**Background**

Research labs and small chip lines coat silicon wafers with photoresist by spinning them. Many do it on a bench coater pushed into a borrowed fume cupboard, where vapour, waste and controls get in each other's way. They need a free-standing spin coater with its own fume cabinet, loaded by hand. We expect to sell 30 a year. It is a premium product: safety and film quality come before price.

**Goals**

- Coat 100, 150 and 200 mm wafers to SEMI M1, centred within 0.5 mm.
- Spin at up to 8,000 rpm, and reach 3,000 rpm within 0.1 s.
- Dispense four liquids that never share a passage, each within 0.5 mm of the spin axis. A 3 mL shot at 150 cP takes 5 s at most.
- Give a front opening of at least 900 x 500 mm, worked with one hand and under 40 N.
- Keep the operator from the wafer until it stands still.
- Draw air in at 0.35 m/s or more with the front open 450 mm.
- Let the space round the wafer be cleaned daily without tools.
- Hold 4 L of waste, and catch all of it if the container leaks.

**Constraints**

- Floor space 1,650 x 1,000 mm, ceiling 2,700 mm, dry mass up to 250 kg.
- Work surface 800 to 1,000 mm high, bearing a 25 kg load beside the wafer.
- Room at 15 to 35 °C, with organic solvents in daily use.
- Building services: 230 V single phase at 10 A through an IEC C14 inlet; nitrogen in 6 mm tube; two 250 mm exhaust ducts drawing 700 m³/h together; a separate solvent exhaust at -300 Pa on a 50 mm hose.
- The maker is a plastics fabricator with a small machine shop. At this volume there is no money for moulds or press tools.

The designer's answer:

**What the wafer asks of the drive**

A 200 mm wafer weighs 53 g, so its inertia is ½ x 0.053 x 0.1² = 0.00027 kg m². Reaching 3,000 rpm in 0.1 s means 3,140 rad/s². The chuck decides the rest. A full-width aluminium disc 6 mm thick would add 0.0025 kg m² and ask for 8 N m. A chuck of 96 mm, about half the wafer's width, adds only 0.00013. Wafer and chuck then need 0.0004 x 3,140 = 1.3 N m. A 750 W servo with 3.6 N m peak and 10,000 rpm covers that with room for its own rotor. The narrow chuck also stays out of the resist.

Vacuum must hold the wafer through the ramp. Counting only the ring grooves, about 2,500 mm² at 70 kPa gives 178 N. With friction of 0.2 at a mean radius of 32 mm that is 1.1 N m, against the wafer's 0.83 N m.

**A cabinet that is its own frame**

A steel frame clad in plastic is the first option. Posts and three rings of 40 x 40 x 3 tube come to about 20 m and 70 kg, which takes most of the spare mass, and the frame still needs protection from solvents. I choose a shell of welded polypropylene (PP): 8 mm walls and 10 mm floors, with ribs under the deck. The deck stands at 910 mm.

Below it a partition parts a wet bay (bottles, pumps, waste) from a dry bay (motor supply, controls, vacuum pump). A fan blows filtered room air into the dry bay. The wet bay's floor lies 20 mm below the door sill: 524 x 784 x 20 mm is 8.2 L, or about 7 L with the bottles standing in it.

**One guard for fumes and for fingers**

A hinged lid over the bowl would have to clear the dispensing arm, and the cabinet would still need a front window. A vertical sash does both jobs. Shut, it leaves a 20 mm air gap over the deck, and the nearest edge of a 200 mm wafer lies 250 mm behind it.

The glass pane weighs 7.8 kg and the whole sash about 9.4 kg. A steel counterweight of 120 x 25 x 395 mm weighs 9.3 kg and hangs on two 2 mm cables in a chase behind the back wall. A spring-driven latch bolt snaps over the closed sash with or without power. Its solenoid releases it only when both channels of the drive's standstill monitor agree.

**Getting a wafer into a deep bowl**

The chuck's top lies 45 mm below the flange, so that thrown resist meets the sloping underside of a splash ring and turns downward. The ring's mouth is 220 mm, which leaves 10 mm beside a 200 mm wafer: too little for fingers. Three pins therefore rise 60 mm and take the wafer 12 mm above the flange. They stand on a radius of 56.25 mm, so their 12 mm caps clear the chuck by 2.25 mm. For 150 and 200 mm wafers a hand gauge, one for each, locates on two of the caps and pushes the wafer to centre.

A 100 mm wafer fits between the caps and is laid straight on its chuck. Partly raised, the caps could nest it with 0.25 mm of play at each, but that is too loose. A wafer of exactly that size could shift 0.25 / cos 60° = 0.5 mm toward the gap between two caps, and the smallest that SEMI M1 allows, 99.5 mm, could shift 1 mm. So the lift stays down, and this size has a gauge too, routed from 25 mm HDPE. It stands on the air ring's floor against the two front caps and offers the wafer a 90° vee. The wafer is drawn against both faces of the vee, with its flat to the back. One that is 0.5 mm over or under size then lies 0.25 / cos 45° = 0.35 mm off centre, and the pins' play adds 0.04 mm. Once the vacuum holds the wafer, the gauge is drawn forward and lifted out by its handle.

**Spindle and vacuum in one line**

A motor beside the spindle would save height, but its belt would load the bearings sideways and take the lift's room. The motor sits below, in line, through a bellows coupling. One 50 mm bore through the aluminium lantern centres both motor and spindle housing. Two 6002 bearings, 70 mm between centres, run under a 60 N wave spring. Vacuum enters between two PTFE lip seals and rises through the spindle's 7 mm bore. Nitrogen flows out through a labyrinth above the bearings and keeps resist away.

**Four liquids, four outlets**

One nozzle behind a valve would mix resists in its last passage. Instead four PFA tubes run unbroken from their syringes, and their cut ends are the outlets. They stand 4.5 mm apart along the arm's swing, so each can be turned onto the axis. On a 175 mm arm the outer ones miss by √(175² + 6.75²) - 175 = 0.13 mm.

Each syringe holds 5 mL and pushes with 68 N on a 14.6 mm bore, about 4 bar. Through 1.1 m of 2 mm bore that drives 0.95 mL/s at 150 cP. A 1 mm bore would pass a sixteenth of it. The arm's drive stays under the deck, where it sheds nothing onto the wafer. The arm parks over a well whose solvent vapour keeps the outlets wet.

**Waste and vapour**

Liquid and air leave the bowl by one drain into a separator. Liquid falls into a 5 L bottle. Vapour passes a hand damper to its own riser, which also draws on the wet bay. A pressure switch before the damper notices both a failed duct and a shut damper.

**Making thirty a year**

Without moulds, the shell's flat pieces are routed from PP sheet. Tongues 3 mm high drop into routed mortises, so the panels find their places before welding. The two sides are bent hot at the front edge to an outside radius of 20 mm. Bowl and separator are turned from solid PP, the splash ring from hollow HDPE bar; the bowl's disc is stress-relieved first. Brackets are laser-cut stainless sheet, bent where needed. Housings are turned in aluminium, with each bearing bore cut in one chucking. The spindle is 17-4PH stainless, hardened and then ground on its seats.

Motors, lift slide, syringe pumps, valves, sensors, bearings, seals, safety relay, controller and screen are bought.

**Order of assembly**

1. Weld the shell from the floor up; the front and then the roof close it.
2. Fit the wired electrical panel.
3. Build spindle, motor, lift, arm pivot and bowl as one unit. Lower it through the deck and hold it with four thumb screws from below, then add rings, chuck and arm.
4. Hang the sash, weight and pulleys, and fit the lamp.
5. Fit pumps, bottles and separator, then switches and screen.
6. Hang the doors, close the rear hatches and stand the 100 mm gauge on the deck.

**Check against the brief**

- Wafer sizes: met, with three chucks. Centring: to be tested for all three sizes, where it rests on the gauges. For 100 mm wafers at the limits of their size, vee and pins take 0.35 + 0.04 = 0.39 mm of the 0.5 mm, which leaves 0.11 mm for errors in making.
- Speed: met, 10,000 rpm. Ramp: met by the motor, 1.3 N m plus its rotor against 3.6 N m; the wafer's grip rests on a friction of 0.2 and is to be tested.
- Four separate liquids: met. Aim: to be tested; geometry takes 0.13 mm, and motor and belt must place the arm within about 0.15° to stay inside 0.5 mm. Shot: met by calculation, 3.2 s.
- Front opening: met, 1,000 x 690 mm. Hand force: to be tested; the balance is within about 0.1 kg, so friction decides.
- No reach before standstill: provided by lock and monitor; to be tested on each machine.
- Air speed: 700 m³/h through 0.45 m² gives 0.43 m/s; to be tested, because some air leaks past the sash.
- Cleaning without tools: met. The splash ring turns 15° off its pegs; chuck, air ring and drain baffle lift out; the bowl is rinsed in place.
- Waste: met, 5 L in the bottle and about 7 L in the floor.
- Floor space: met, about 1,455 x 885 mm with the screen box. Ceiling: met; the raised sash reaches about 2,280 mm, above the 2,100 mm cabinet.
- Mass: estimated at 165 to 190 kg; to be weighed.
- Work surface: height met, 910 mm. With 25 kg over one deck rib and its share of the spin unit, 305 N on a 1,184 mm span gives 10 MPa in the 15 x 60 mm rib alone, against about 30 MPa yield. That doesn't yet show that it bears the load: creep and warmth lower the limit, and at a modulus of 1,300 MPa the rib alone would sag 30 mm. Rib and deck must be worked out together, with creep, and the ribs deepened if they fall short. Sag is then to be tested.
- Building services: connections met, with a C14 inlet, a 6 mm nitrogen union, two 250 mm collars and a 50 mm riser. Current: 1.7 kW is 7.4 A at a power factor of 1, but stays within 10 A only above 0.74; the drive's and power supply's input currents have to be added up.
- Room temperature: to be tested at 35 °C.
- Solvents: safety from ignition isn't shown. Syringe pumps and level sensor share the wet bay with vapour, and no explosion rating is specified for them. The hazard zones must be defined, and electrical parts inside them moved out or replaced by rated ones.

Some weak spots stay open. The vacuum seals run dry at 6.3 m/s at top speed and need a yearly check; a wear run must confirm that interval. Only motor current holds the arm, so it finds its zero anew at each parking; if its tubes can turn it with the current off, it needs a brake. A 100 mm wafer has to be laid on its chuck and drawn against its gauge with tweezers, which the buyer has yet to agree to.

design.py (build123d, millimetres) builds the pieces and their assembly, and ends with product, the parts list, where each made piece names the folder of its shop programs. Its other words: bodies: what moves as one, the first standing still; joins: how the copies of a body hold; joints: a tree, each at 0 in the pose drawn; stops: copies that meet at the end of a range; loops: pins that close a linkage; couples: gears, screws, belts and cables; cables: drawn only; order: each copy with the way it comes from, and how far; show: about six seconds of the product at work; along: threaded on before the wire is fixed; carries: the load of its use; yearly: how many are made in a year; spec: the ratings, loads, sizes and flows of such a product; drives: what moves each axis; tools: tool points with their payload; harnesses: wires and cables with their ends, holds and runs, cut to length. Part 1 of 8:

FILE: design.py
"""Cabinet spin coater for wafers to 200 mm: a welded PP fume cabinet with a spin unit in its deck."""
from math import asin, atan2, cos, degrees, dist, pi, radians, sin, tan

from build123d import *


# ================================================================ sizes
# x from the cabinet's middle, y from its front face, z from the floor.
UP, DOWN, RIGHT, LEFT, REAR, FORE = (0, 0, 1), (0, 0, -1), (1, 0, 0), (-1, 0, 0), (0, 1, 0), (0, -1, 0)
CLEAR = {3: 3.4, 4: 4.5, 5: 5.5, 6: 6.6, 12: 13, 3.5: 4, 4.2: 4.6, 4.8: 5.5}  # clearance holes by screw size
PILOT = {3.5: 2.8, 4.2: 3.3, 4.8: 3.8}  # pilot holes for thread-forming screws
INSERT_HOLE = {5: 6, 6: 7}  # for brass heat-set inserts
SOCKET_PLAY = 0.2  # of a PP pipe in the socket that it is welded to
SEAL_PRESS = 0.1  # interference of lip seals in their seats
GASKET_T, GASKET_W, GASKET_GROOVE_W, GASKET_SEAT = 4, 4, 5, 2.7  # foam, squeezed by a third into its groove; a gasket is given by its middle line

# ---- shell
WIDTH, DEPTH, HEIGHT = 1200, 800, 2100
CHASE = 80  # the sides run on behind the back wall, round the counterweight and the services
WALL, PLATE, RIB, BAR = 8, 10, 15, 20  # PP sheet thicknesses
CORNER_R = 20
ROUTED_R = 3  # inside corners of routed openings
INNER_X = WIDTH / 2 - WALL
BACK_Y = DEPTH - WALL
FLOOR_Z, TRAY_Z, DECK_Z, ROOF_Z = 60, 710, 910, 1910  # upper faces
BAY_H = TRAY_Z - PLATE - FLOOR_Z
CEILING_Z = ROOF_Z - PLATE
OPEN_X, OPEN_TOP = 500, 1700
SLOT_L, SLOT_W, SLOT_PITCH, SLOT_RISE, SLOT_Z, SLOT_COLUMNS, SLOT_ROWS = 70, 7, 104, 50, 1793, 10, 3
PLINTH_RIB_X = (-300, 0, 300)
FORK_X, FORK_W, FORK_H = 190, 160, 44  # pockets in the back for a stacker's forks
FOOT_Y, SILL_FOOT_X = (72, 750), 70  # levelling feet inside the plinth: two under each side, one under the sill
FOOT_BLOCK, FOOT_BEVEL, FOOT_BLOCK_Z = 40, 6, 22
FOOT_THREAD, FOOT_THREAD_L, FOOT_PAD_H, FOOT_H = 12, 30, 12, 62
FOOT_BLOCK_PLAN = [(s * x, y) for s in (1, -1) for x, y in ((FOOT_BLOCK / 2, 0), (FOOT_BLOCK / 2, FOOT_BLOCK - FOOT_BEVEL), (FOOT_BLOCK / 2 - FOOT_BEVEL, FOOT_BLOCK))[::s]]
JAMB_W, JAMB_DEEP, LINTEL_DEEP = 27, 40, 60  # the doorway's frame
JAMB_PLAN = [(CORNER_R - WALL, 0), (JAMB_W, 0), (JAMB_W, JAMB_DEEP), (0, JAMB_DEEP), (0, CORNER_R - WALL)]
TONGUE_L, TONGUE_H, TONGUE_RAMP, OUTLINE_R = 80, 3, 5, 6  # tongues locate the panels in routed mortises for welding
MORTISE_L, MORTISE_PLAY = 104, 0.4
SHELF_TONGUES, TRAY_TONGUES, LINTEL_TONGUES = (-340, 340), (100, 450), (-450, -200)  # x
SIDE_TONGUES = (200, 620)  # y
PARTITION_TONGUES, LINER_TONGUES, BACK_TONGUES = (250, 520), (1210, 1700), (400, 1100, 1800)  # z
DECK_RIB_OFF, DECK_RIB_H = 200, 60  # a frame of ribs round the spin unit
PARTITION_X = -68  # its wet face
MULLION_X = 40  # its right edge
MULLION_MID = (PARTITION_X + MULLION_X) / 2
WAY_X, WAY_W, WAY_Y, LAMP_WAY_Y, LOOM_X = 555, 50, 130, 270, 570  # cable ways inside the posts
POST_HATCH_AT, POST_HATCH, POST_LAP = (210, 1310), (160, 750), 22  # y, z; opens the right post for wiring
POST_HATCH_SCREWS = [(i * (POST_HATCH[0] + POST_LAP) / 2, j * (POST_HATCH[1] + POST_LAP) / 2) for i in (-1, 1) for j in (-1, 0, 1)]
LINER_HATCH_AT, LINER_HATCH, LINER_COVER_T = (150, 1720), (140, 240), 5  # y, z; opens the left post for sash stop and pulley bolts
LINER_HATCH_SCREWS = [(i * (LINER_HATCH[0] + POST_LAP) / 2, j * (LINER_HATCH[1] + POST_LAP) / 2) for i in (-1, 1) for j in (-1, 1)]
COLLAR_D, COLLAR_WALL, COLLAR_TOP = 250, 6.2, 2046
COLLARS = [(-215, 410), (215, 410)]
UPSTAND_D, UPSTAND_WALL, UPSTAND_H, UPSTAND_AT = 180, 6.9, 45.8, (22, -8)  # a well round the drives, which the motor plate shuts; its place is from the spindle
WELL_GASKET_T = 6  # foam, squeezed by 30%
GROMMET_D = 32
VACUUM_Y, LOOM_Y, PURGE_Y, EXHAUST_Y = 110, 175, 240, 318  # three columns of air parts on the partition, and their cables between them
TRAY_GROMMETS = {"post": (LOOM_X, WAY_Y), "lamp": (LOOM_X, LAMP_WAY_Y), "arm": (275, 270), "purge": (-30, PURGE_Y)}
DECK_GROMMETS = {"right post": (LOOM_X, WAY_Y), "lamp post": (LOOM_X, LAMP_WAY_Y), "left post": (-WAY_X, WAY_Y)}
PARTITION_GROMMETS = {"vacuum": (VACUUM_Y, 662), "chuck": (285, 655), "wet bay": (490, 500)}  # y, z
GROMMET_LIP, MEMBRANE_T = 2, 3
GROMMET_KINDS = {  # what its membrane closes round, and where it sits
    "Grommet": (5.5, ["lamp", "purge", "lamp post", "left post", "vacuum", "chuck"]), "Pair grommet": (8, ["arm", "wet bay"]), "Loom grommet": (13, ["post", "right post"]),
}
SADDLE_L, SADDLE_H, SADDLE_ARCH, TIE_PITCH = 30, 8, (10, 4), 140  # welded bridges for cable ties

# ---- baffles
BAFFLE_Y, BAFFLE_Z, BAFFLE_H, BAFFLE_PLAY, BAFFLE_GAP = 740, 1010, 380, 3, 10
BAFFLE_LEAN, BAFFLE_KNEE_Z, BAFFLE_END = 30, 1780, (240, 1876)  # the upper baffle
UPPER_BAFFLE_AT = (BAFFLE_Y + WALL / 2, BAFFLE_Z + BAFFLE_H + BAFFLE_GAP)  # y, z of its lower edge
BAFFLE_RISE = BAFFLE_KNEE_Z - UPPER_BAFFLE_AT[1]
BAFFLE_LINE = [(0, 0), (-BAFFLE_RISE * tan(radians(BAFFLE_LEAN)), BAFFLE_RISE), (BAFFLE_END[0] - UPPER_BAFFLE_AT[0], BAFFLE_END[1] - UPPER_BAFFLE_AT[1])]
PEG_D, PEG_L, PEG_Y, PEG_Z, HOOK_X = 16, 30, 770, (1100, 1320), 482

# ---- doors
DOORWAY_X, DOORWAY_Z, DOORWAY_H, DOOR_GAP, MEETING_GAP = 562, 80, 600, 3, 4
DOOR_T, HEEL_CHAMFER = RIB, 1
DOOR_W, DOOR_H = DOORWAY_X - DOOR_GAP - MEETING_GAP / 2, DOORWAY_H - 2 * DOOR_GAP
DOOR_Z = DOORWAY_Z + DOORWAY_H / 2
PULL_X, PULL_W, PULL_H, PULL_R = 32, 17, 98, 5
PULL_DEEP, PULL_UNDERCUT, PULL_WALL = 12, 9, 2  # the fingers hook behind the slot, in a cup let into the door's back
PULL_CUP = (PULL_W + 2 * (PULL_UNDERCUT + PULL_WALL), PULL_H + 2 * PULL_WALL)
HINGE_X, HINGE_Y, HINGE_PIN_D, HINGE_PIN_L = 504, 21, 6, 40  # concealed pin hinges
LEAF_H, LEAF_T, LEAF_BORE, LEAF_SCREWS, LEAF_PILOT_L, THRUST_T = 25, 13, HINGE_PIN_D - 0.05, (18, 44), 12, 1.6
LEAF_OFF = DOORWAY_H / 2 - THRUST_T - LEAF_H / 2
DOOR_SWING = 105  # until the stay holds it
CATCH_X, CATCH_Z, CATCH_D, CATCH_T, CATCH_GAP, CATCH_HOLE_L = 22, 560, 12, 4, 0.5, 12.5  # a pair of screwed magnets to each door
CATCH_SEAT_D = CATCH_D + 0.5
DOOR_SWITCH_Z, MAGNET_D, MAGNET_T, MAGNET_PLUG_L = 620, 6, 3, 2  # each interlock's magnet lies under a welded plug
SWITCH_D, SWITCH_L = 12, 36  # M12 x 1
LATCH_AT, LATCH_D, LATCH_L, LATCH_HEAD = (-17, 480), 22, 18, (28, 3)  # x, z: the right door's key latch sits in the mullion, behind the left door
CAM_REACH, CAM_W, CAM_T, CAM_SQUARE, CAM_PLAY = 70, 18, 4, 8, 0.5
KEEPER_X, KEEPER_W, KEEPER_NOTCH, KEEPER_LIP = MULLION_X + 4, 26, 12, 12
MAGNET_HOLE = (MAGNET_D + SOCKET_PLAY, MAGNET_T + MAGNET_PLUG_L)

# ---- back wall
HATCH_X, HATCH_Z, HATCH_W, HATCH_H, HATCH_LAP = 360, 400, 360, 480, 28  # one hatch behind each bay
HATCH_SCREWS = [(i * (HATCH_W + HATCH_LAP) / 2, j * (HATCH_H + HATCH_LAP) / 2) for i in (-1, 0, 1) for j in (-1, 0, 1) if i or j]
HATCH_GASKET = (HATCH_W + 10, HATCH_H + 10, 20)
DRIVE_HATCH_Z, DRIVE_HATCH = 805, (370, 140)  # in the right side, between the deck's ribs: opens the room between drip tray and deck
DRIVE_HATCH_SCREWS = [*[(u, s * (DRIVE_HATCH[1] + HATCH_LAP) / 2) for u in (-160, 0, 160) for s in (-1, 1)], *[(s * (DRIVE_HATCH[0] + HATCH_LAP) / 2, 0) for s in (-1, 1)]]
DRIVE_GASKET = (DRIVE_HATCH[0] + 10, DRIVE_HATCH[1] + 10, 20)
FAN_SIZE, FAN_PITCH, FAN_T, FAN_UP, FAN_GUARD_T = 120, 105, 25, 150, 5
FAN_BOLTS, MAT_D, MAT_T = [(i * FAN_PITCH / 2, FAN_UP + j * FAN_PITCH / 2) for i in (-1, 1) for j in (-1, 1)], 130, 8
INLET_AT, INLET_PITCH, INLET_DEEP, INLET_POLES = (480, 100), 40, 34, 7
GAS_AT, BULKHEAD_L, BULKHEAD_OUT, BULKHEAD_HOLE = (-20, 150), 22, 12, 14.5

# ---- controls
KEY_SIZE, KEY_CUT = 40, 28
KEY_DEEP, HOOD_PANEL_DEEP, USB_DEEP = 26, 30, 24
KEYS = [(s * 547, z) for s in (-1, 1) for z in (1050, 990)]
HOOD_PANEL_AT, HOOD_PANEL, HOOD_PANEL_CUT = (556, 1554), (50, 140), (32, 124)
AIRFLOW_TAP = (385, 350)  # in the roof above the upper baffle, beside a collar: the hood controller reads the plenum's 7 to 15 Pa here
BOX_W, BOX_H, BOX_Y, BOX_Z = 250, 220, 10, 1562
BOX_DEEP, BOX_PILOT_L = 54, 14  # between front and back plates
BOX_X = WIDTH / 2 + BOX_W / 2
BOX_SCREWS = [(i * 100, j * (BOX_H - PLATE) / 2) for i in (-1, 1) for j in (-1, 1)]
BOX_PORT = (BOX_Y + WALL + BOX_DEEP / 2, BOX_Z - 78)  # y, z of the cable hole and the USB socket
BEZEL, SCREEN_CUT, DISPLAY, SCREEN_UP, SCREEN_DEEP = (204, 146), (192, 138), (150, 94), 15, 34
CLAMP_X, CLAMP_PITCH, CLAMP_T, CLAMP_R, CLAMP_PRESS = 70, 90, 0.8, 3.2, 0.5
CLAMP_LINE = [(s * (SCREEN_CUT[1] / 2 + 5), z) for s in (-1, 1) for z in (CLAMP_T / 2, WALL - SCREEN_DEEP - CLAMP_PRESS)[::s]]
OPERATOR_D, OPERATOR_L, OPERATOR_WALL = 22, 17, 5  # IEC 60947-5-1 panel operators, in holes of 22.3 through walls of 6 at most
STOP_AT, ISOLATOR_AT = (80, 1250), (600, 600)  # y, z on the right side
STOP_BLOCK, ISOLATOR_BLOCK, BLOCK_ENTRY = (30, 44, 46), (48, 56, 58), 16  # wires enter so far from the back
STOP_STROKE = 4
LAMP_Y, LAMP_HOLE, LAMP_WINDOW, WINDOW_T = 160, (620, 70), (644, 94), 4
WINDOW_FRAME, WINDOW_FRAME_T, WINDOW_PILOT_L, WINDOW_FLOAT = (690, 130), 6, 7.7, 0.25  # the gasket keeps the glass off the roof
LAMP_GASKET = (LAMP_HOLE[0] + 10, LAMP_HOLE[1] + 10, 15)
WINDOW_SCREWS = [(x, y) for x in (-300, -100, 100, 300) for y in (-56, 56)]
LAMP_SCREWS = [(-330, 0), (330, 0)]

# ---- sash
SASH_Z, SASH_Y, SASH_T, RAIL_H = 1420, 25, BAR, 50  # SASH_Z: the rail's underside
SASH_H, TOP_RAIL_H, STILE_W, RAIL_X = 675, 20, 12, 525
STILE_H = SASH_H - RAIL_H - TOP_RAIL_H
STILE_FIN, PACKER_L = 5, 40  # each stile's fin runs in the track, in front of cable and pulley; four packers make the pane brace the frame
GLASS_T, GLAZING_W, GLAZING_DEEP, GLAZING_ROOM, PANE_OFF = 5, 6, 8, 2, -4
STILE_SCREW, STILE_PILOT_L, BUFFER_HOLE_L = (OPEN_X + STILE_W / 2, 4.5), 15, 13
BUFFER_X, BUFFER_H = 507, 20  # the shut sash leaves an air gap over the deck
SASH_DOWN, SASH_UP = SASH_Z - DECK_Z - BUFFER_H, 180
TRACK_Y, TRACK_W, TRACK_GROOVE, TRACK_SLOT = 50, 32, 26, SASH_T + 2
SASH_STOP = (519, SASH_Z + RAIL_H + SASH_UP + 3)  # x, z of the stop screws
SASH_SWITCH = (519, DECK_Z + BUFFER_H + RAIL_H / 2)
BOLT_D, BOLT_STROKE, LOCK_D, LOCK_L, LOCK_NOSE, LOCK_NECK = 8, 7, 22, 40, 12, 6  # the guard lock's bolt shoots over the end of the shut sash's rail
LOCK_RING_D, LOCK_RING_H = 20, 4  # its knurled lock nut
BOLT_RAMP, BOLT_LAND, BOLT_FLAT = 6.5, 0.5, 3  # the closing rail pushes the bolt back by its ramp, so the sash shuts without power
SASH_LOCK = (520, DECK_Z + BUFFER_H + RAIL_H + 1 + BOLT_D / 2)  # x, z
HEADER_Y, HEADER_Z, HEADER_H, SETTING_T = 43, 1600, 125, 4  # the fixed pane behind the sash

# ---- sash balance
CABLE_X, CABLE_D, STUD_H = 518, 2, 30
PULLEY_R, PULLEY_W, PULLEY_UP, AXLE_D, AXLE_L, AXLE_COLLAR = 25, 8, 35, 10, 8.4, 2
PULLEY_GROOVE = CABLE_D + 1
PULLEY_Z = ROOF_Z + PULLEY_UP
RUN_Z = PULLEY_Z + PULLEY_R
AXLE_BACK = AXLE_L / 2 + AXLE_COLLAR  # from a pulley's middle plane to its bracket
BRACKET_T, CLAMP_PLATE_T = 2, 8
MID, LIP_R, HAT_H = BRACKET_T / 2, PULLEY_R + 4, RUN_Z - AXLE_BACK - ROOF_Z  # brackets are given by their middle lines
FRONT_BRACKET_LINE = [(34, MID), (MID, MID), (MID, PULLEY_UP + LIP_R), (-10, PULLEY_UP + LIP_R)]
CORNER_BRACKET_LINE = [(-58, MID), (-33, MID), (-33, HAT_H - MID), (33, HAT_H - MID), (33, MID), (58, MID)]
ADJUSTER_LINE = [(30, MID), (MID, MID), (MID, PULLEY_UP + 18)]
SLIDER_LINE = [(-MID, -14), (-MID, LIP_R), (11, LIP_R)]
KEEPER_LINE = [(-10, MID), (LIP_R, MID), (LIP_R, -9)]
WEIGHT_W, WEIGHT_T, WEIGHT_H, WEIGHT_Y, WEIGHT_TOP = 120, 25, 395, 840, 1330
GUIDE_X, GUIDE_DEEP, GUARD_T = WEIGHT_W / 2 - 8, 64, 4
GUIDE_Z = WEIGHT_TOP - WEIGHT_H - SASH_UP - 5
GUIDE_SCREW, GUIDE_PILOT_L, GUIDE_GROOVE, EYE_HOLE_L = (GUIDE_X + BAR / 2, 13), 22, WEIGHT_T + 2, 18
FRONT_PULLEY_Y = SASH_Y + PULLEY_R
CORNER_PULLEY = (CABLE_X - PULLEY_R, WEIGHT_Y - PULLEY_R)
DROP_PULLEY_X = PULLEY_R + 3
FRONT_FEET, CORNER_FEET, ADJUSTER_FEET = [(24, -12), (24, 12)], [(-48, 0), (48, 0)], [(-85, 19), (85, 19)]
BRACKET_BOLTS = [
    *[(s * (CABLE_X + AXLE_BACK + u), FRONT_PULLEY_Y + v) for s in (-1, 1) for u, v in FRONT_FEET],
    *[(s * CORNER_PULLEY[0] + u, CORNER_PULLEY[1] + v) for s in (-1, 1) for u, v in CORNER_FEET],
    *[(u, WEIGHT_Y + AXLE_BACK + v) for u, v in ADJUSTER_FEET],
]


def polar(r, angle, centre=(0, 0)):
    return (centre[0] + r * cos(radians(angle)), centre[1] + r * sin(radians(angle)))


def circle_of(r, n, start=0, centre=(0, 0)):
    return [polar(r, start + 360 * k / n, centre) for k in range(n)]


def corners_of(w, h, centre=(0, 0)):
    return [(centre[0] + i * w / 2, centre[1] + j * h / 2) for i in (-1, 1) for j in (-1, 1)]


# ---- door stays, as on the right: a slotted arm on the door runs over a screw behind the lintel
STAY_BLOCK, STAY_W, STAY_T, STAY_PLAY = (50, 30, 25), 24, BRACKET_T, 0.6
SHOULDER_D, STAY_WASHER, STAY_THREAD, STAY_THREAD_L, STAY_RELIEF, STAY_HEAD = 12, (24, 13, 2.5), 8, 20, 2.5, (18, 3)
SHOULDER_L = STAY_WASHER[2] + STAY_T + STAY_PLAY
STAY_SEAT_Z = TRAY_Z - PLATE - STAY_BLOCK[2]
STAY_Z = STAY_SEAT_Z - SHOULDER_L
STAY_PIVOT, STAY_GUIDE = (HINGE_X - 130, DOOR_T + STAY_BLOCK[1] / 2), (310, 36)
STAY_OPEN = Vector(HINGE_X, HINGE_Y) + (Vector(STAY_PIVOT) - Vector(HINGE_X, HINGE_Y)).rotate(Axis.Z, DOOR_SWING)
STAY_SLOT = (dist(STAY_PIVOT, STAY_GUIDE) - 3, (STAY_OPEN - Vector(STAY_GUIDE)).length - STAY_PLAY / 2)  # the centres of its ends, from the pivot

# ---- spin unit; places in plan are from the spindle's axis
SPIN_Y = 385
FLANGE, FLANGE_R, FLANGE_T, FLANGE_EDGE, MOUTH_R = 345, 15, 20, 3, 140
FLANGE_TOP = DECK_Z + FLANGE_T
FLANGE_GASKET = (FLANGE - 8, FLANGE - 8, FLANGE_R - 4)
FLANGE_SCREWS = corners_of(310, 310)  # thumb screws from under the deck
DECK_HOLE_R, DECK_LOBE_R = 165, 28  # the whole unit drops through
BOWL_Z, BOWL_R, BOWL_OUT_R, RIM_R, RIM_T, RIM_SEAT = 815, 135, 145, 160, 12, 4
RIM_SEAT_D = 2 * RIM_R + 0.4
BOWL_H = DECK_Z + RIM_SEAT - BOWL_Z
BOWL_SCREWS = circle_of(153, 6, 30)
RIM_GROOVE = (142, 146, 2.3)  # inner and outer radius and depth, for an O-ring 285 x 3
BOSS_R, BOSS_STEP, BOSS_FOOT_R, BOSS_TOP = 32, 41, 42, 51  # the raised centre, with its step for the air ring; heights from the bowl's underside
NECK_R, NECK_OUT_R, NECK_Z, NECK_TOP = 15, 20, 43, 61  # the labyrinth's fixed ring
FLOOR_HIGH, FLOOR_LOW, COVE_R = 31, 22, 4  # the floor falls outward between two coves
GUTTER_R, GUTTER_W, GUTTER_Z, GUTTER_FALL = 120, 20, 18, 1.5  # the gutter's ring leans toward the drain by so many degrees
SPLASH_R, SPLASH_SKIRT, AIR_RING_R, AIR_RING_H, DRIP_LIP = 110, 34, 105, 24, 4
SPLASH_CONE = [(MOUTH_R - 2.3, FLANGE_T - RIM_SEAT), (SPLASH_R, -10)]  # its upper face, as r and z from the bowl's rim
SKIRT_OUT_R, SKIRT_EDGE = BOWL_R - 0.5, 6
BAYONETS, BAYONET_TURN, BAYONET_DOWN = range(45, 360, 90), 15, 20  # the splash ring locks on four pegs, by a turn in the spindle's sense
BAYONET_PEG_D, BAYONET_PEG_L, BAYONET_W, BAYONET_FLOOR_R = 8, 13.5, 8.4, 130.5
BAYONET_ENTRY_D, BAYONET_ENTRY_ARC, BAYONET_END_D = 14, 4, 20
AIR_FLOOR, AIR_FLOOR_R, AIR_CROWN_R, AIR_DRAIN_D = 8, 78, (84, 88), 8  # the air ring's floor lies 12 below the neck's top
AIR_DRAINS, AIR_PIN_HOLE = circle_of(AIR_FLOOR_R - 5, 6), 14
CHUCK_D, SPARE_CHUCK_D, CHUCK_TOP, CHUCK_H, CHUCK_HUB_R, SKIRT_UP = 96, (75, 50), 885, 26, 13, 11
CHUCK_Z = CHUCK_TOP - CHUCK_H
DISC_T, SKIRT_R, SKIRT_T, CHUCK_PORT, NOTCH_W, NOTCH_DEEP = 6, 22, 2, 4, 4.1, 5.5
RING_W, RING_PITCH, RING_DEEP, CHUCK_LAND = 3, 8, 0.6, 5  # vacuum grooves
WAFER_D, WAFER_PLAY = (200, 150, 100), 0.5  # SEMI M1
DRAIN_X, DRAIN_D, DRAIN_WALL, DRAIN_SOCKET, DRAIN_HOLE, DRAIN_END = -118, 32, 2.9, 10, 25, 575
DRAIN_BAFFLE_R, DRAIN_BAFFLE_T, WEEP_D, WEEPS = (98, BOWL_R - 0.5), 4, 10, 6  # inner and outer radius; notches along each edge
DRAIN_BAFFLE_Z = BOWL_Z + FLOOR_LOW + (FLOOR_HIGH - FLOOR_LOW) * (GUTTER_R - DRAIN_BAFFLE_R[0]) / (GUTTER_R - BOSS_FOOT_R)
DRAIN_PEG_D, DRAIN_PEG_L, DRAIN_PEG_X = 6, 18, DRAIN_X - 9

# ---- spindle
MOTOR_PLATE, MOTOR_PLATE_L, MOTOR_PLATE_T, MOTOR_PLATE_Z = 200, 215, 10, 760
PLATE_TOP = MOTOR_PLATE_Z + MOTOR_PLATE_T
POSTS, POST_D, POST_STUD = corners_of(176, 176), 16, 10
MOTOR_EARTH = (70, -55)
BORE_D, BEARING_D, BEARING_W, BEARING_SPLIT = 15, 32, 9, 20.4  # 6002
OUTER_RING_R = 13.5  # a shoulder that bears on the outer ring alone
SEAT_D, SPAN_D, SEAT_LAP = BORE_D + 0.005, BORE_D - 0.2, 4  # seats k5, for bearings with C3 clearance; between them the shaft is eased, and the spacer centres on their ends
CIRCLIP_T, CIRCLIP_GROOVE_D, CIRCLIP_GROOVE_W = 1.2, 33.7, 1.3  # DIN 472, 32
RELIEF_W, RELIEF_DEEP = 2, 0.75  # thread relief for a pitch of 1
SPACER_L, SPACER_D, SPACER_BORE, SPRING_ROOM, LOCK_NUT_H = 61, 19, 15.08, 2, 5  # the bore of a 19/32 inch reamer
WAVE_R, WAVE_W, WAVE_T, WAVES, WAVE_PRESS = 14.5, 2.4, 0.4, 3, 0.3  # the preload spring
HOUSING_TOP, HOUSING_R, PILOT_R, HOUSING_FLANGE_T = 845, 27, 25, 8
HOUSING_Z = MOTOR_PLATE_Z - 4
LOW_BEARING_Z = HOUSING_TOP - 2 * BEARING_W - SPACER_L
SPINDLE_CLIPS = (HOUSING_TOP - BEARING_W - CIRCLIP_T, LOW_BEARING_Z + BEARING_W + SPRING_ROOM)  # their undersides
HOUSING_RING_Z, PURGE_Z, CAP_T = 826, 800, 8
WALL_SCREW_R, PURGE_D, PORT_FACE_D, PURGE_PORT_L = 20.5, 4, 12, 7.5
PURGE_ORIFICE = 0.7  # passes 3 to 5 L/min at 20 to 50 kPa
CAP_SCREWS = circle_of(WALL_SCREW_R, 3, 90)
SEAL_HOUSING_H, SEAL_D, SEAL_W, SEAL_SPIGOT, VACUUM_Z = 30, 22, 7, 3, 742
SEAL_HOUSING_Z = HOUSING_Z - SEAL_HOUSING_H
NOSE_D, NOSE_L, SPINDLE_Z, SPINDLE_BORE, DRIVE_PIN_UP, NOSE_RING_UP = 12, 19, 707, 7, 3, 12
COLLAR_R, CROSS_HOLE_D, NOSE_PLAY = 10, 4, 0.03
DRIVE_PIN_D, DRIVE_PIN_L, DRIVE_PIN_HOLE = 4, 24, 3.98
SPINDLE_BORE_END = VACUUM_Z - SPINDLE_Z - 3
LANTERN_R, LANTERN_H, LANTERN_WINDOW, LANTERN_WINDOW_Z = 42, 90, (26, 66, 8), 49
MOTOR_Z = MOTOR_PLATE_Z - LANTERN_H
MOTOR_SCREWS = circle_of(35, 4, 45)  # 60 mm servo flange: pilot 50, four holes on 70
MOTOR_SHAFT_D, MOTOR_SHAFT_L, COUPLING_L = 14, 30, 35
COUPLING_Z = MOTOR_Z + 16

# ---- wafer lift. Three pins hand 150 and 200 mm wafers over 12 above the flange; for a 100 mm wafer they stay down, and their caps place its gauge.
LIFT_STROKE, LIFT_TOP = 60, CHUCK_TOP - 3
PIN_CAP_D, PIN_CAP_H, PIN_CAP_LAND, PIN_CAP_TIP = 12, 10, 4, 5
PIN_CAP_Z = LIFT_TOP - PIN_CAP_H
LIFT_R = (WAFER_D[2] + WAFER_PLAY + PIN_CAP_D) / 2
LIFT_PINS = circle_of(LIFT_R, 3, 90)
LIFT_PIN_D, LIFT_PIN_PLAY, PIN_SPIGOT_D, PIN_SPIGOT_L, PIN_THREAD_L, PIN_LEAD, PLASTIC_PRESS = 6, 0.08, 4, 5.5, 10, 1.5, 0.08
PIN_GUIDE_D, PIN_GUIDE_Z, PIN_GUIDE_LAND, PIN_WAY_D, WIPER_D = 10, 830, 10, 6.8, 10
PIN_GUIDE_L = PIN_CAP_Z - 1 - PIN_GUIDE_Z
FORK_R, FORK_EAR_R, FORK_T, FORK_Z = (44, 55), 6, 6, 688
FORK_SCREWS = [(sum(FORK_R) / 2, s * 6) for s in (-1, 1)]
LIFT_PIN_L = PIN_CAP_Z - FORK_Z - FORK_T
SLIDE_X, SLIDE_SIZE, SLIDE_L, CARRIAGE = 72, 28, 150, 20
SLIDE_SCREWS = [(SLIDE_X + 7, s * 8) for s in (-1, 1)]
GAUGE_W, GAUGE_T, GAUGE_BLADE, GAUGE_NOSE, GAUGE_TAIL, GAUGE_GRIP = 140, RIB, 10, 25, 250, (80, 24)  # nose and tail from the spindle's axis
GAUGE_FOOT = (GAUGE_W - 2 * OUTLINE_R, GAUGE_GRIP[1] / 2)  # stands on the deck beyond the grip, so that the gauge can't tip on the flange's edge
GAUGE_FOOT_Y, GAUGE_SCREWS = GAUGE_FOOT[1] / 2 - GAUGE_TAIL, [(-52, 0), (52, 0)]
GAUGE_AT, CRADLE_W, CRADLE_H, CRADLE_FOOT, GAUGE_PITCH = (-280, 280), 324, 130, 15, 156  # x, z of the gauges' place inside the left door
SMALL_GAUGE_R, SMALL_GAUGE_T, SMALL_GAUGE_BLEND, SMALL_GAUGE_AT = 72, 25, 40, (330, 300)  # for 100 mm wafers; it is kept on the deck, right of the bowl
GAUGE_HANDLE, HANDLE_Y, HANDLE_SCREWS, HANDLE_SINK = (30, RIB, 70), -63, [(-8, 0), (8, 0)], (8, SMALL_GAUGE_T - GAUGE_T)

# ---- dispense arm
ARM_REACH, ARM_BEARING = 175, 128  # the post's distance and bearing from the spindle
ARM_AT, ARM_TURN = polar(ARM_REACH, ARM_BEARING), ARM_BEARING - 180
ARM_RANGE, ARM_AT_EDGE = (-53, 60), -33  # from home, over the park well, to the service place, where the rings lift out past it
PARK_AT = polar(ARM_REACH, ARM_TURN + ARM_RANGE[0], ARM_AT)
PARK_D, PARK_DEEP, PARK_PIPE_D, PARK_BORE, PARK_PIPE_L, PARK_SOCKET = 18, 5, 8, 6, 50, 5  # a funnel takes drips and the shot that clears an outlet before each wafer
# The parked tip caps the well, and the vapour of 1.2 mL of solvent in a moat keeps the outlets wet. The last channel carries that solvent: one outlet's pitch
# short of home it fills the moat, which spills over its weir and rinses funnel, drain and trap.
MOAT_D, MOAT_W, MOAT_DEEP, WEIR_DEEP = 25, 2.5, 10, 3
PARK_BOSS_D, PARK_BOSS_L, PARK_THREAD_L = 15, 16, 11  # the drain's lower end takes the hose's fitting
PARK_WELD_D, PARK_NOTCH_D = 20, 16  # room for the torch in the flange, and for the drain's 3 mm fillet in the bowl's rim
HUB_D, HUB_H, HUB_NOSE, HUB_SOCKET = 36, 37, 26, 17
HUB_Z = FLANGE_TOP + 1
ARM_W, ARM_H, ARM_EDGE_R, ARM_Z, ARM_ROOT, ARM_PLAY = 18, 16, 2, 950, 12, 0.05
CHANNEL_W, CHANNEL_DEEP, ARM_COVER_W, ARM_COVER_T, ARM_COVER_PLAY, DOVETAIL = 13, 11, 15, 1.5, 0.2, 60  # the tubes lie side by side in the arm, so that all four bend alike
DOWN_WAY, CHANNEL_R = 7, 3  # their way down through the arm's floor and the holder
CHANNEL_END = ARM_REACH + DOWN_WAY / 2
NOSE_W, NOSE_BLEND, HUB_ROOM, HUB_WAY = 28, 8, 16, 13
HUB_AXIS = ARM_Z + ARM_H / 2 - HUB_Z  # the arm's middle above the hub's underside
HUB_CHIN = 2 * HUB_AXIS - HUB_H
ARM_SET_X, ARM_SET_Z, HUB_FLAT = 21, 5, 1  # set screws
HOLDER_D, HOLDER_H, TIP_D, TIP_H, CHANNELS = 20, 11, 27, 8, 4
TIP_Z = ARM_Z - HOLDER_H
HOLDER_SLOT_L, HOLDER_FLOOR, TIP_HOOD_D, TIP_WEB = 17, 2, 24, 4
TIP_SCREWS, TIP_SINK_D, TIP_THREAD_L = [(-6.5, 0), (6.5, 0)], 2.24 * 3, 8  # ISO 10642 M3, through tip and holder into the arm
TUBE_D, TUBE_BEND = 3, 13  # PFA 3 x 2: a syringe's 4 bar drive 2.9 mL/s at 50 cP and 0.7 at 200
# Each tube runs unbroken from its syringe, and its own end is the outlet. The four stand in a row along the swing, so that each in turn comes onto the spindle's axis.
OUTLET_PITCH, OUTLET_PROUD, TIP_WAY_D = 4.5, 3, TUBE_D + 0.1
TIP_WAYS = [(0, OUTLET_PITCH * (k - (CHANNELS - 1) / 2)) for k in range(CHANNELS)]
GLAND, GLAND_T, GLAND_HOLE, GLAND_SEAT, GLAND_SEAT_DEEP = (19, 6), 2, TUBE_D - 0.2, (20, 8), 1.7  # a rubber pad, squeezed by 15%, grips the tubes
ARM_SHAFT_D, ARM_SHAFT_BORE, ARM_SHAFT_Z, ARM_FLAT = 18, 10, 730, 6.5
ARM_HOLE_D, ARM_SEAL, SEAL_ROOM_D = 21, (26, 4.5), 30  # a V-ring under the hub runs on the flange's top, wherever the shaft stands in its hole
SEAL_ROOM_H = FLANGE_TOP + ARM_SEAL[1] - HUB_Z
ARM_HOUSING_H = SPACER_L + 2 * BEARING_W
ARM_CLIP_Z = PLATE_TOP + BEARING_W
ARM_HOUSING_SCREWS = circle_of(WALL_SCREW_R, 3, 60)
DOWEL_D, DOWEL_L, DOWEL_HOLE, DOWEL_SLIP = 4, 16, 3.98, 4.02  # pressed into the motor plate
ARM_DOWELS = [polar(WALL_SCREW_R, angle) for angle in (140, 340)]
ARM_SPACER_L, FLAG_T, ARM_PULLEY_H, FLAG_PLAY = 13, 5, 16, 0.02
FLAG_Z = PLATE_TOP - ARM_SPACER_L - FLAG_T
ARM_FLAT_L, HUB_FLAT_ENDS = FLAG_Z + FLAG_T + 1 - ARM_SHAFT_Z, (HUB_Z + 4 - ARM_SHAFT_Z, HUB_Z + HUB_SOCKET - 2 - ARM_SHAFT_Z)
BELT_PITCH, BELT_W, BELT_CENTRES, SMALL_TEETH, LARGE_TEETH = 2, 6, 68.8, 20, 60  # a belt of 110 teeth
BELT_Z = FLAG_Z - 1.5 - BELT_W
SMALL_R, LARGE_R = (n * BELT_PITCH / 2 / pi - 0.25 for n in (SMALL_TEETH, LARGE_TEETH))
STEPPER_AT, STEPPER_SCREWS, STEPPER_THREAD_L = (ARM_AT[0] + BELT_CENTRES, ARM_AT[1]), corners_of(31, 31), 4.5  # NEMA 17
BELT_TAKE_UP = 3
STEPPER_SLOT = (23 + BELT_TAKE_UP, 23)
FINGER_W, STOP_PIN_R, OVERRUN = 12, 24, 2  # finger and lug meet one pin just past each end of the range, so that the tubes can't be wound up
HOME_R, HOME_LEAD, HOME_LOBE = 34, 2, 25  # the finger's edge reaches the sensor so many degrees before home, so each parking finds the arm's zero anew
HOME_AT = polar(HOME_R, ARM_TURN + ARM_RANGE[0] + HOME_LEAD - degrees(asin(FINGER_W / 2 / HOME_R)), ARM_AT)
STOP_PIN_D, STOP_PIN_HOLE = 8, 7.97  # pin and flag bear a hand's 100 N on the arm's end
STOP_LEAD = OVERRUN + degrees(asin((FINGER_W + STOP_PIN_D) / 2 / STOP_PIN_R))
STOP_PIN_AT = polar(STOP_PIN_R, ARM_TURN + ARM_RANGE[1] + STOP_LEAD, ARM_AT)

# ---- drain, bowl exhaust and wet bay
SEPARATOR_R, SEPARATOR_BORE, SEPARATOR_Z, SEPARATOR_H = 44, 72, 520, 90
LID_Z, LID_H, LID_T, LID_BORE = SEPARATOR_Z + SEPARATOR_H, 70, 20, 60
LID_TOP = LID_Z + LID_H
POT_THREAD, POT_PITCH, POT_THREAD_L, POT_RELIEF, POT_SPIGOT_L, POT_RING_Z = 76, 2, 16, 4, 32, -27
LID_SCREWS, LID_HOLE_L, LID_FLOAT, LID_WASHER = [(0, -33), (0, 33)], 17, 2.5, (17, 6.4, 3)  # the lid finds its place on the drain pipe, and is then screwed to its shelf
SEPARATOR_SHELF = (115, 110)
LID_PORTS = {"Park connector": (FORE, 20, PARK_PIPE_D), "Tap connector": (LEFT, 40, 6)}  # way, height on the lid and tube; the tap lies before the damper
CONNECTOR_THREAD, CONNECTOR_PITCH, CONNECTOR_STUD, CONNECTOR_FLATS, CONNECTOR_BODY, CONNECTOR_L, CONNECTOR_GRIP = 10, 1, 8, 14, 5, 20, 14  # compression fittings
CONNECTOR_FACE_D, CONNECTOR_FACE_R = 18, SEPARATOR_R - 1  # their flat seats on the lid
TRAP_LOW = (205, 555)  # y, z of the dip in the park well's hose: its 69 mm of liquid shut out the separator's suction, which is 32 mm at most
OUTLET_D, OUTLET_BORE, OUTLET_L, CUFF_STRETCH = 19.05, 14, 30, 0.2  # 3/4 inch tube
SUMP_D, SUMP_DRILL, SUMP_Z, LID_RING_Z = 28, 25, 10, LID_H - LID_T / 2  # the funnel ends in the cone of a drill
PIPE_D, PIPE_WALL, PIPE_Z, RUN_END, ELBOW_R, CUFF_L = 40, 3.7, 636, -240, 90, 23
# The riser has a spigot of its own on the roof, for the building's solvent exhaust at -300 Pa: it draws 4.5 L/s down the bowl and 6 L/s off the wet bay's floor.
RISER_AT, RISER_D, RISER_WALL, RISER_TOP = (-556, 680), 50, 3, ROOF_Z + 50
TEE_HALF, TEE_SOCKET, TEE_WALL = 48, 20, 6
INTAKE_Z, INTAKE_H, INTAKE_BORE, INTAKE_SPIGOT = 150, 20, 25, 8
RISER_Z, RUN_X, DROP_Z = PIPE_Z + TEE_HALF - TEE_SOCKET, RISER_AT[0] + TEE_HALF - TEE_SOCKET, INTAKE_Z + INTAKE_H
DROP_L = PIPE_Z - TEE_HALF + TEE_SOCKET - DROP_Z
DAMPER_Y, DAMPER_HALF, DAMPER_SPIGOT, BALL_R = SPIN_Y + 95, 40, 25, 26
WASTE_X, WASTE_D, WASTE_H, WASTE_CAP_T = -160, 165, 300, 4
WASTE_NECK = 60
RACK_X, RACK_Y, RACK_DEEP, RACK_Z, SHELF_Z = -288, 90, 240, 140, 480  # under the shelf a dip tube can be drawn from its standing bottle
RACK_W, RACK_MID, RACK_SHELVES = INNER_X + RACK_X, RACK_Y + RACK_DEEP / 2, ((RACK_Z, PLATE), (SHELF_Z, RIB))  # each shelf's top and thickness
BOTTLES, BOTTLE_D, BOTTLE_H = corners_of(200, 116, (RACK_X - RACK_W / 2, RACK_MID)), 86, 176  # each bottle leaves by the aisle between the two rows
PUMP_X, PUMP_Y, PUMP_SCREWS, SYRINGE_OUT, SYRINGE_STROKE = [-530 + 62 * k for k in range(CHANNELS)], 215, (15, 95), 14, 30
SPARE_CHUCKS, SUCTION_Y = [(-500, 130), (-375, 130)], 162

# ---- vacuum and purge parts on the partition: y, z and the pitch of their two screws
TRAP_PORTS, PORT_L, PORT_UP, FITTING_L = 13, 10, 14, 18
WET_UNITS = {"Liquid trap": (VACUUM_Y - TRAP_PORTS, 600, 70), "Level sensor": (SPIN_Y, 280, 44)}
DRY_UNITS = {
    "Vacuum sensor": (VACUUM_Y, 560, 44), "Vacuum valve": (VACUUM_Y, 460, 50), "Vacuum filter": (VACUUM_Y, 345, 44), "Vacuum regulator": (VACUUM_Y, 225, 56),
    "Purge regulator": (PURGE_Y, 225, 56), "Purge valve": (PURGE_Y, 330, 50), "Flow switch": (PURGE_Y, 430, 44), "Exhaust switch": (EXHAUST_Y, 430, 44),
}
AIR_BLOCKS = {"sensor": (30, 30, 38), "switch": (30, 30, 38), "valve": (30, 30, 28), "filter": (26, 60, 28), "regulator": (40, 40, 34)}
EAR_T = 3
VACUUM_PUMP_AT, VACUUM_FEET, MOUNT_H = (330, 640), corners_of(130, 116), 15
PUMP_VENT = (765, 210)  # y, z: the pump's exhaust passes the partition here, on its way to the riser
EXHAUST_TAP = (EXHAUST_Y, 660)  # y, z: the hose from separator to exhaust switch passes it here, high enough to drain back

# ---- electrical panel: places from the plate's middle
PANEL_X, PANEL_Y, PANEL_Z, PANEL_W, PANEL_H, PANEL_T = 300, 424, 380, 480, 580, 6
PANEL_SCREW_X, PANEL_SCREW_Z = 230, 272
PANEL_UNITS = {"Servo drive": ((-140, 205), (55, 124, 150)), "Braking resistor": ((-80, 205), (30, 124, 50)), "Stepper driver": ((-20, 180), (28, 96, 70))}  # place and size
UNIT_EAR = 8
DIN_L, DIN_Z = 350, (-15, -185)  # control above, mains below
DIN_SCREWS = [(u, v) for v in DIN_Z for u in (-160, 0, 160)]
RAIL_UNITS = {  # rail, places on it, size
    "Power supply": (0, [-120], (100, 90, 55)), "Control terminals": (0, [-50], (39, 62, 52)), "Controller": (0, [25], (110, 90, 82)), "Safety relay": (0, [130], (90, 90, 118)),
    "Terminal row": (1, [140], (60, 50, 48)), "Main breaker": (1, [80], (36, 85, 76)), "Mains filter": (1, [40], (40, 85, 60)), "Branch breaker": (1, [0, -20], (18, 85, 76)),
    "Contactor": (1, [-60, -100], (36, 85, 66)), "Load relay": (1, [-140, -160], (16, 78, 68)),
}
DUCT_W, DUCT_DEEP, DUCT_WALL, DUCT_SLOT, DUCT_PITCH, DUCT_Z, RISER_X = 40, 60, 1.5, 12, 20, (70, -100, -270), 200
DUCTS = {  # middle, length, and the ducts that open into a riser
    "Wire duct-1": ((0, DUCT_Z[0]), 356, ()), "Wire duct-2": ((0, DUCT_Z[1]), 356, ()), "Short duct-1": ((-40, DUCT_Z[2]), 276, ()),
    "Riser duct-1": ((-RISER_X, DUCT_Z[1]), 380, DUCT_Z), "Signal riser-1": ((RISER_X, DIN_Z[0]), 210, DUCT_Z[:2]),
}
DUCT_SCREWS = [polar(length / 2 - DUCT_PITCH, angle + 90 * bool(riser), middle) for middle, length, riser in DUCTS.values() for angle in (0, 180)]
UNIT_SCREWS = [(u, v + s * (size[1] / 2 + UNIT_EAR)) for (u, v), size in PANEL_UNITS.values() for s in (-1, 1)]
BOARD, BOARD_T, BOARD_R, BOARD_AT, STANDOFF_L = (160, 120), 1.6, 2, (100, 180), 16
BOARD_HOLES = [(x, y) for x in (-72, -5, 62) for y in (-42, 42)]
STANDOFFS = [(BOARD_AT[0] + x, BOARD_AT[1] + y) for x, y in BOARD_HOLES]
EARTH_STUDS = [(-RISER_X, 150), (-40, 265)]  # for the plate itself, and for the lead to the spin unit
TOOTHED_WASHER_T = 0.6
CLINCH_HOLES = [*[(place, 4.2) for place in STANDOFFS], *[(place, 5) for place in EARTH_STUDS]]

# ---- terminal blocks: the unit, the place along the ducts, the upper (1) or lower edge, and the nets from left to right
MAINS_TIER, CONTROL_TIER, TERMINAL_PITCH = 16, 40, 5  # mains wires lie deep in the ducts, control wires near the covers
MAINS_BLOCKS = {
    "X1a": ("Terminal row-1", 120, 1, "PUMP N_AUX PE PE"), "X1b": ("Terminal row-1", 140, 1, "L1 N1 PE PE"), "X1c": ("Terminal row-1", 160, 1, "LAMP N_AUX PE PE"),
    "Q1a": ("Main breaker-1", 80, 1, "L1 N1"), "Q1b": ("Main breaker-1", 80, -1, "L2 N2"),
    "Z1a": ("Mains filter-1", 40, -1, "L2 N2 PE"), "Z1b": ("Mains filter-1", 40, 1, "L3 N3"),
    "Q2a": ("Branch breaker-1", 0, 1, "L3 N3"), "Q2b": ("Branch breaker-1", 0, -1, "L_PSU N_PSU"),
    "Q3a": ("Branch breaker-2", -20, 1, "L3 N3"), "Q3b": ("Branch breaker-2", -20, -1, "L_AUX N_AUX"),
    "K1a": ("Contactor-1", -60, 1, "L3 N3"), "K1b": ("Contactor-1", -60, -1, "L4 N4"),
    "K2a": ("Contactor-2", -100, -1, "L4 N4"), "K2b": ("Contactor-2", -100, 1, "L5 N5"),
    "K3": ("Load relay-1", -140, -1, "L_AUX PUMP"), "K4": ("Load relay-2", -160, -1, "L_AUX LAMP"),
    "G1": ("Power supply-1", -140, -1, "L_PSU N_PSU"), "T1": ("Servo drive-1", -140, -1, "L5 N5 PE"),
}
FIELD_BLOCKS = {tag: (copy, u, -1, nets) for tag, (copy, u, _, nets) in MAINS_BLOCKS.items() if tag.startswith("X1")}

CONTROL_BLOCKS = {
    "X2a": ("Control terminals-1", -60, 1, "+24V +24V +24V 0V"), "X2b": ("Control terminals-1", -40, 1, "0V 0V 0V 0V"),
    "X2c": ("Control terminals-1", -60, -1, "+24V +24V +24V 0V"), "X2d": ("Control terminals-1", -40, -1, "0V 0V 0V 0V"),
    "G1": ("Power supply-1", -100, 1, "+24V 0V"), "T1": ("Servo drive-1", -140, -1, "STANDSTILL1 STANDSTILL2 +24V 0V"), "T1a": ("Servo drive-1", -160, -1, "STO1 STO2"),
    "R1": ("Braking resistor-1", -80, -1, "COIL1 COIL1_COOL"), "T2": ("Stepper driver-1", -20, -1, "+24V_SAFE 0V STEP DIR"),
    "A1a": ("Controller-1", -20, 1, "STEP DIR"), "A1b": ("Controller-1", 0, 1, "VACUUM FLOW LEVEL HOME"), "A1c": ("Controller-1", 20, 1, "KEY1 KEY2 KEY3 KEY4"),
    "A1d": ("Controller-1", 40, 1, "AIRFLOW LAMP_KEY VACUUM_ON PURGE_ON"), "A1g": ("Controller-1", 60, 1, "EXHAUST LOCKED"),
    "A1e": ("Controller-1", 0, -1, "+24V 0V"), "A1f": ("Controller-1", 40, -1, "PUMP_ON LAMP_ON GUARDS_OK RELEASE"),
    "A2a": ("Safety relay-1", 140, 1, "S11 S12 S21 S22"), "A2b": ("Safety relay-1", 160, 1, "SASH1 SASH2 DOORS1 DOORS2"),
    "A2e": ("Safety relay-1", 120, 1, "+24V_FEED +24V_DOSE UNLOCK LOCKED"), "A2f": ("Safety relay-1", 120, -1, "STO1 STO2 STANDSTILL1 STANDSTILL2"),
    "A2g": ("Safety relay-1", 100, 1, "EXHAUST KEY1"), "A2h": ("Safety relay-1", 100, -1, "RELEASE PUMP_ON PUMP_RUN"),
    "A2c": ("Safety relay-1", 160, -1, "+24V 0V +24V_SAFE GUARDS_OK"), "A2d": ("Safety relay-1", 140, -1, "COIL1 COIL2 MIRROR1 MIRROR3"),
    "K1": ("Contactor-1", -60, 1, "COIL1_COOL 0V MIRROR1 MIRROR2"), "K2": ("Contactor-2", -100, 1, "COIL2 0V MIRROR2 MIRROR3"),
    "K3": ("Load relay-1", -140, 1, "PUMP_RUN 0V"), "K4": ("Load relay-2", -160, 1, "LAMP_ON 0V"),
}
BOARD_PLUGS = {  # from J1 on: the board's edge, the place along it, and the nets from pin 1 on
    "supply": ("foot", -60, "+24V 0V"), "sensors": ("foot", -40, "VACUUM FLOW LEVEL HOME EXHAUST"), "keys": ("foot", -20, "KEY1 KEY2 KEY3 KEY4"),
    "commands": ("foot", 0, "AIRFLOW LAMP_KEY VACUUM_ON PURGE_ON"), "dose contact": ("foot", 20, "+24V_FEED +24V_DOSE UNLOCK LOCKED"),
    "stop loop": ("foot", 40, "S11 S12 S21 S22"), "guard loop": ("foot", 60, "SASH1 SASH2 DOORS1 DOORS2"),
    "home sensor": ("top", -68, "+24V_SENSE 0V HOME"), "vacuum sensor": ("top", -50, "+24V_SENSE 0V VACUUM"), "flow switch": ("top", -34, "+24V_SENSE 0V FLOW"),
    "vacuum valve": ("top", -20, "+24V_LOADS VACUUM_COIL"), "purge valve": ("top", -8, "+24V_LOADS PURGE_COIL"), "right door": ("top", 7, "S11 LINK1 S21 LINK2"),
    "syringes": ("top", 25, "+24V_DOSE 0V DOSE_A DOSE_B"), "level sensor": ("top", 42, "+24V_SENSE 0V LEVEL"), "fan": ("top", 55, "+24V_LOADS 0V"),
    "screen": ("right", 50, "+24V_PANEL 0V SCREEN_A SCREEN_B"), "hood": ("right", 32, "+24V_PANEL 0V AIRFLOW LAMP_KEY"), "stop button": ("right", 14, "S11 S12 S21 S22"),
    "right keys": ("right", -8, "+24V_SENSE 0V KEY3 KEY4"), "left keys": ("right", -28, "+24V_SENSE 0V KEY1 KEY2"),
    "buses": ("face", (45, -10), "SCREEN_A SCREEN_B DOSE_A DOSE_B"), "lift": ("face", (22, 34), "+24V_DOSE 0V DOSE_A DOSE_B"),
    "left door": ("face", (42, 34), "LINK1 DOORS1 LINK2 DOORS2"), "sash switch": ("face", (34, 10), "S11 SASH1 S21 SASH2"), "sash lock": ("face", (54, 10), "UNLOCK 0V +24V_SENSE LOCKED"),
    "exhaust switch": ("face", (22, -4), "+24V_SENSE 0V EXHAUST"),
}

# ---- sockets and leads of bought units, each in its own frame: kind, mouth, and the way out
SOCKETS = {
    "Servo motor": {"power": ("M17 4", (42, 0, -89), RIGHT), "encoder": ("M12 8", (42, 0, -120), RIGHT)},
    "Servo drive": {"power": ("pluggable 5.08 4", (-10, 10, 154), UP), "encoder": ("D-sub 9", (-10, -30, 154), UP), "bus": ("RJ45", (17, -50, 152), UP),
                    "brake": ("pluggable 5.08 2", (0, 66, 80), REAR)},
    "Braking resistor": {"lead": ("lead", (10, 66, 12), REAR)},
    "Stepper driver": {"motor": ("pluggable 5.08 4", (0, 30, 74), UP)},
    "Stepper motor": {"motor": ("JST XH 4", (27, 0, -33), RIGHT)},
    "Controller": {"bus": ("RJ45", (-40, 0, 84), UP), "serial": ("pluggable 3.81 4", (40, 0, 84), UP)},
    "Syringe pump": {"in": ("M8 4", (0, 119, 100), REAR), "out": ("M8 4", (0, 119, 30), REAR),
                     "suction": ("fitting", (0, -2 * SYRINGE_OUT - 6, 108), FORE), "delivery": ("fitting", (0, -SYRINGE_OUT, 126), UP)},
    "Vacuum pump": {"lead": ("lead", (-30, 28, 108), REAR), "suction": ("fitting", (78, 59, 120), REAR), "outlet": ("fitting", (78, -59, 120), FORE)},
    "Air switch": {"lead": ("lead", (0, 19, 30), REAR)},
    "Solenoid valve": {"lead": ("lead", (0, 32, 48), REAR)},
    "Level sensor": {"lead": ("lead", (0, 14, 4), REAR)},
    "Home sensor": {"plug": ("M8 3", (0, 0, 42), UP)},
    "Interlock switch": {"lead": ("lead", (0, 0, SWITCH_L + 6), UP)},
    "Sash lock": {"lead": ("lead", (0, 0, LOCK_L + 6), UP)},
    "Lift slide": {"plug": ("M8 4", (SLIDE_X, -SLIDE_SIZE / 2 - 9, 25 - SLIDE_L), FORE)},
    "Touch key": {"plug": ("JST XH 3", (0, 0, -KEY_DEEP - 2), DOWN)},
    "Hood controller": {"plug": ("pluggable 3.81 4", (0, -40, -HOOD_PANEL_DEEP - 2), DOWN), "suction": ("fitting", (0, 40, -HOOD_PANEL_DEEP - 6), DOWN)},
    "Touch screen": {"plug": ("pluggable 3.81 4", (-20, -SCREEN_CUT[1] / 2 + 0.5, -24), FORE), "usb": ("USB-A", (15, -SCREEN_CUT[1] / 2 + 0.5, -24), FORE)},
    "USB socket": {"lead": ("lead", (0, 0, -USB_DEEP - 4), DOWN)},
    "Lamp": {"lead": ("lead", (311, 0, 24), RIGHT)},
    "Fan frame": {"plug": ("JST XH 2", (38, FAN_SIZE / 2 + 2, FAN_T / 2), REAR)},
}
SOCKET_SIZES = {"M17 4": 14, "M12 8": 9, "M8 4": 6, "M8 3": 5, "pluggable 5.08 4": (20.4, 7), "pluggable 5.08 2": (10.2, 7), "pluggable 3.81 4": (15.4, 6), "D-sub 9": (17, 8.4),
                "RJ45": (11.8, 9), "USB-A": (12.5, 5.1), "JST XH 4": (10.8, 4.2), "JST XH 3": (8.3, 4.2), "JST XH 2": (5.8, 4.2)}  # inside
SOCKET_PITCH, SOCKET_PIN, SOCKET_DEEP = {"JST XH": 2.5, "pluggable 3.81": 3.81, "pluggable 5.08": 5.08}, 0.8, 2


# ================================================================ features
ON_BASE = (Align.CENTER, Align.CENTER, Align.MIN)


def at(x=0, y=0, z=0, way=UP, along=None):
    """A place whose z points that way. On upright faces its y points up, unless its x is given."""
    along = along or (RIGHT if way[2] else (-way[1], way[0], 0))
    return Plane((x, y, z), along, way).location


def opposite(way):
    return tuple(-v for v in way)


def boss(start, way, d, length, mode=Mode.ADD):
    with Locations(at(*start, way)):
        Cylinder(d / 2, length, align=ON_BASE, mode=mode)


def bore(start, way, d, depth):
    boss(start, way, d, depth, Mode.SUBTRACT)


def holes(points, d, z0, z1):
    with Locations(*[(x, y, z0) for x, y in points]):
        Cylinder(d / 2, z1 - z0, align=ON_BASE, mode=Mode.SUBTRACT)


def block(x0, x1, y0, y1, z0, z1, mode=Mode.ADD):
    with Locations(((x0 + x1) / 2, (y0 + y1) / 2, (z0 + z1) / 2)):
        Box(abs(x1 - x0), abs(y1 - y0), abs(z1 - z0), mode=mode)


def pad(w, h, z0, z1, points=((0, 0),), r=0, mode=Mode.ADD):
    with BuildSketch(Plane.XY.offset(z0)) as outline:
        with Locations(*points):
            RectangleRounded(w, h, r) if r else Rectangle(w, h)
    extrude(outline.sketch, z1 - z0, mode=mode)


def pocket(w, h, z0, z1, points=((0, 0),), r=ROUTED_R):
    pad(w, h, z0, z1, points, r, Mode.SUBTRACT)
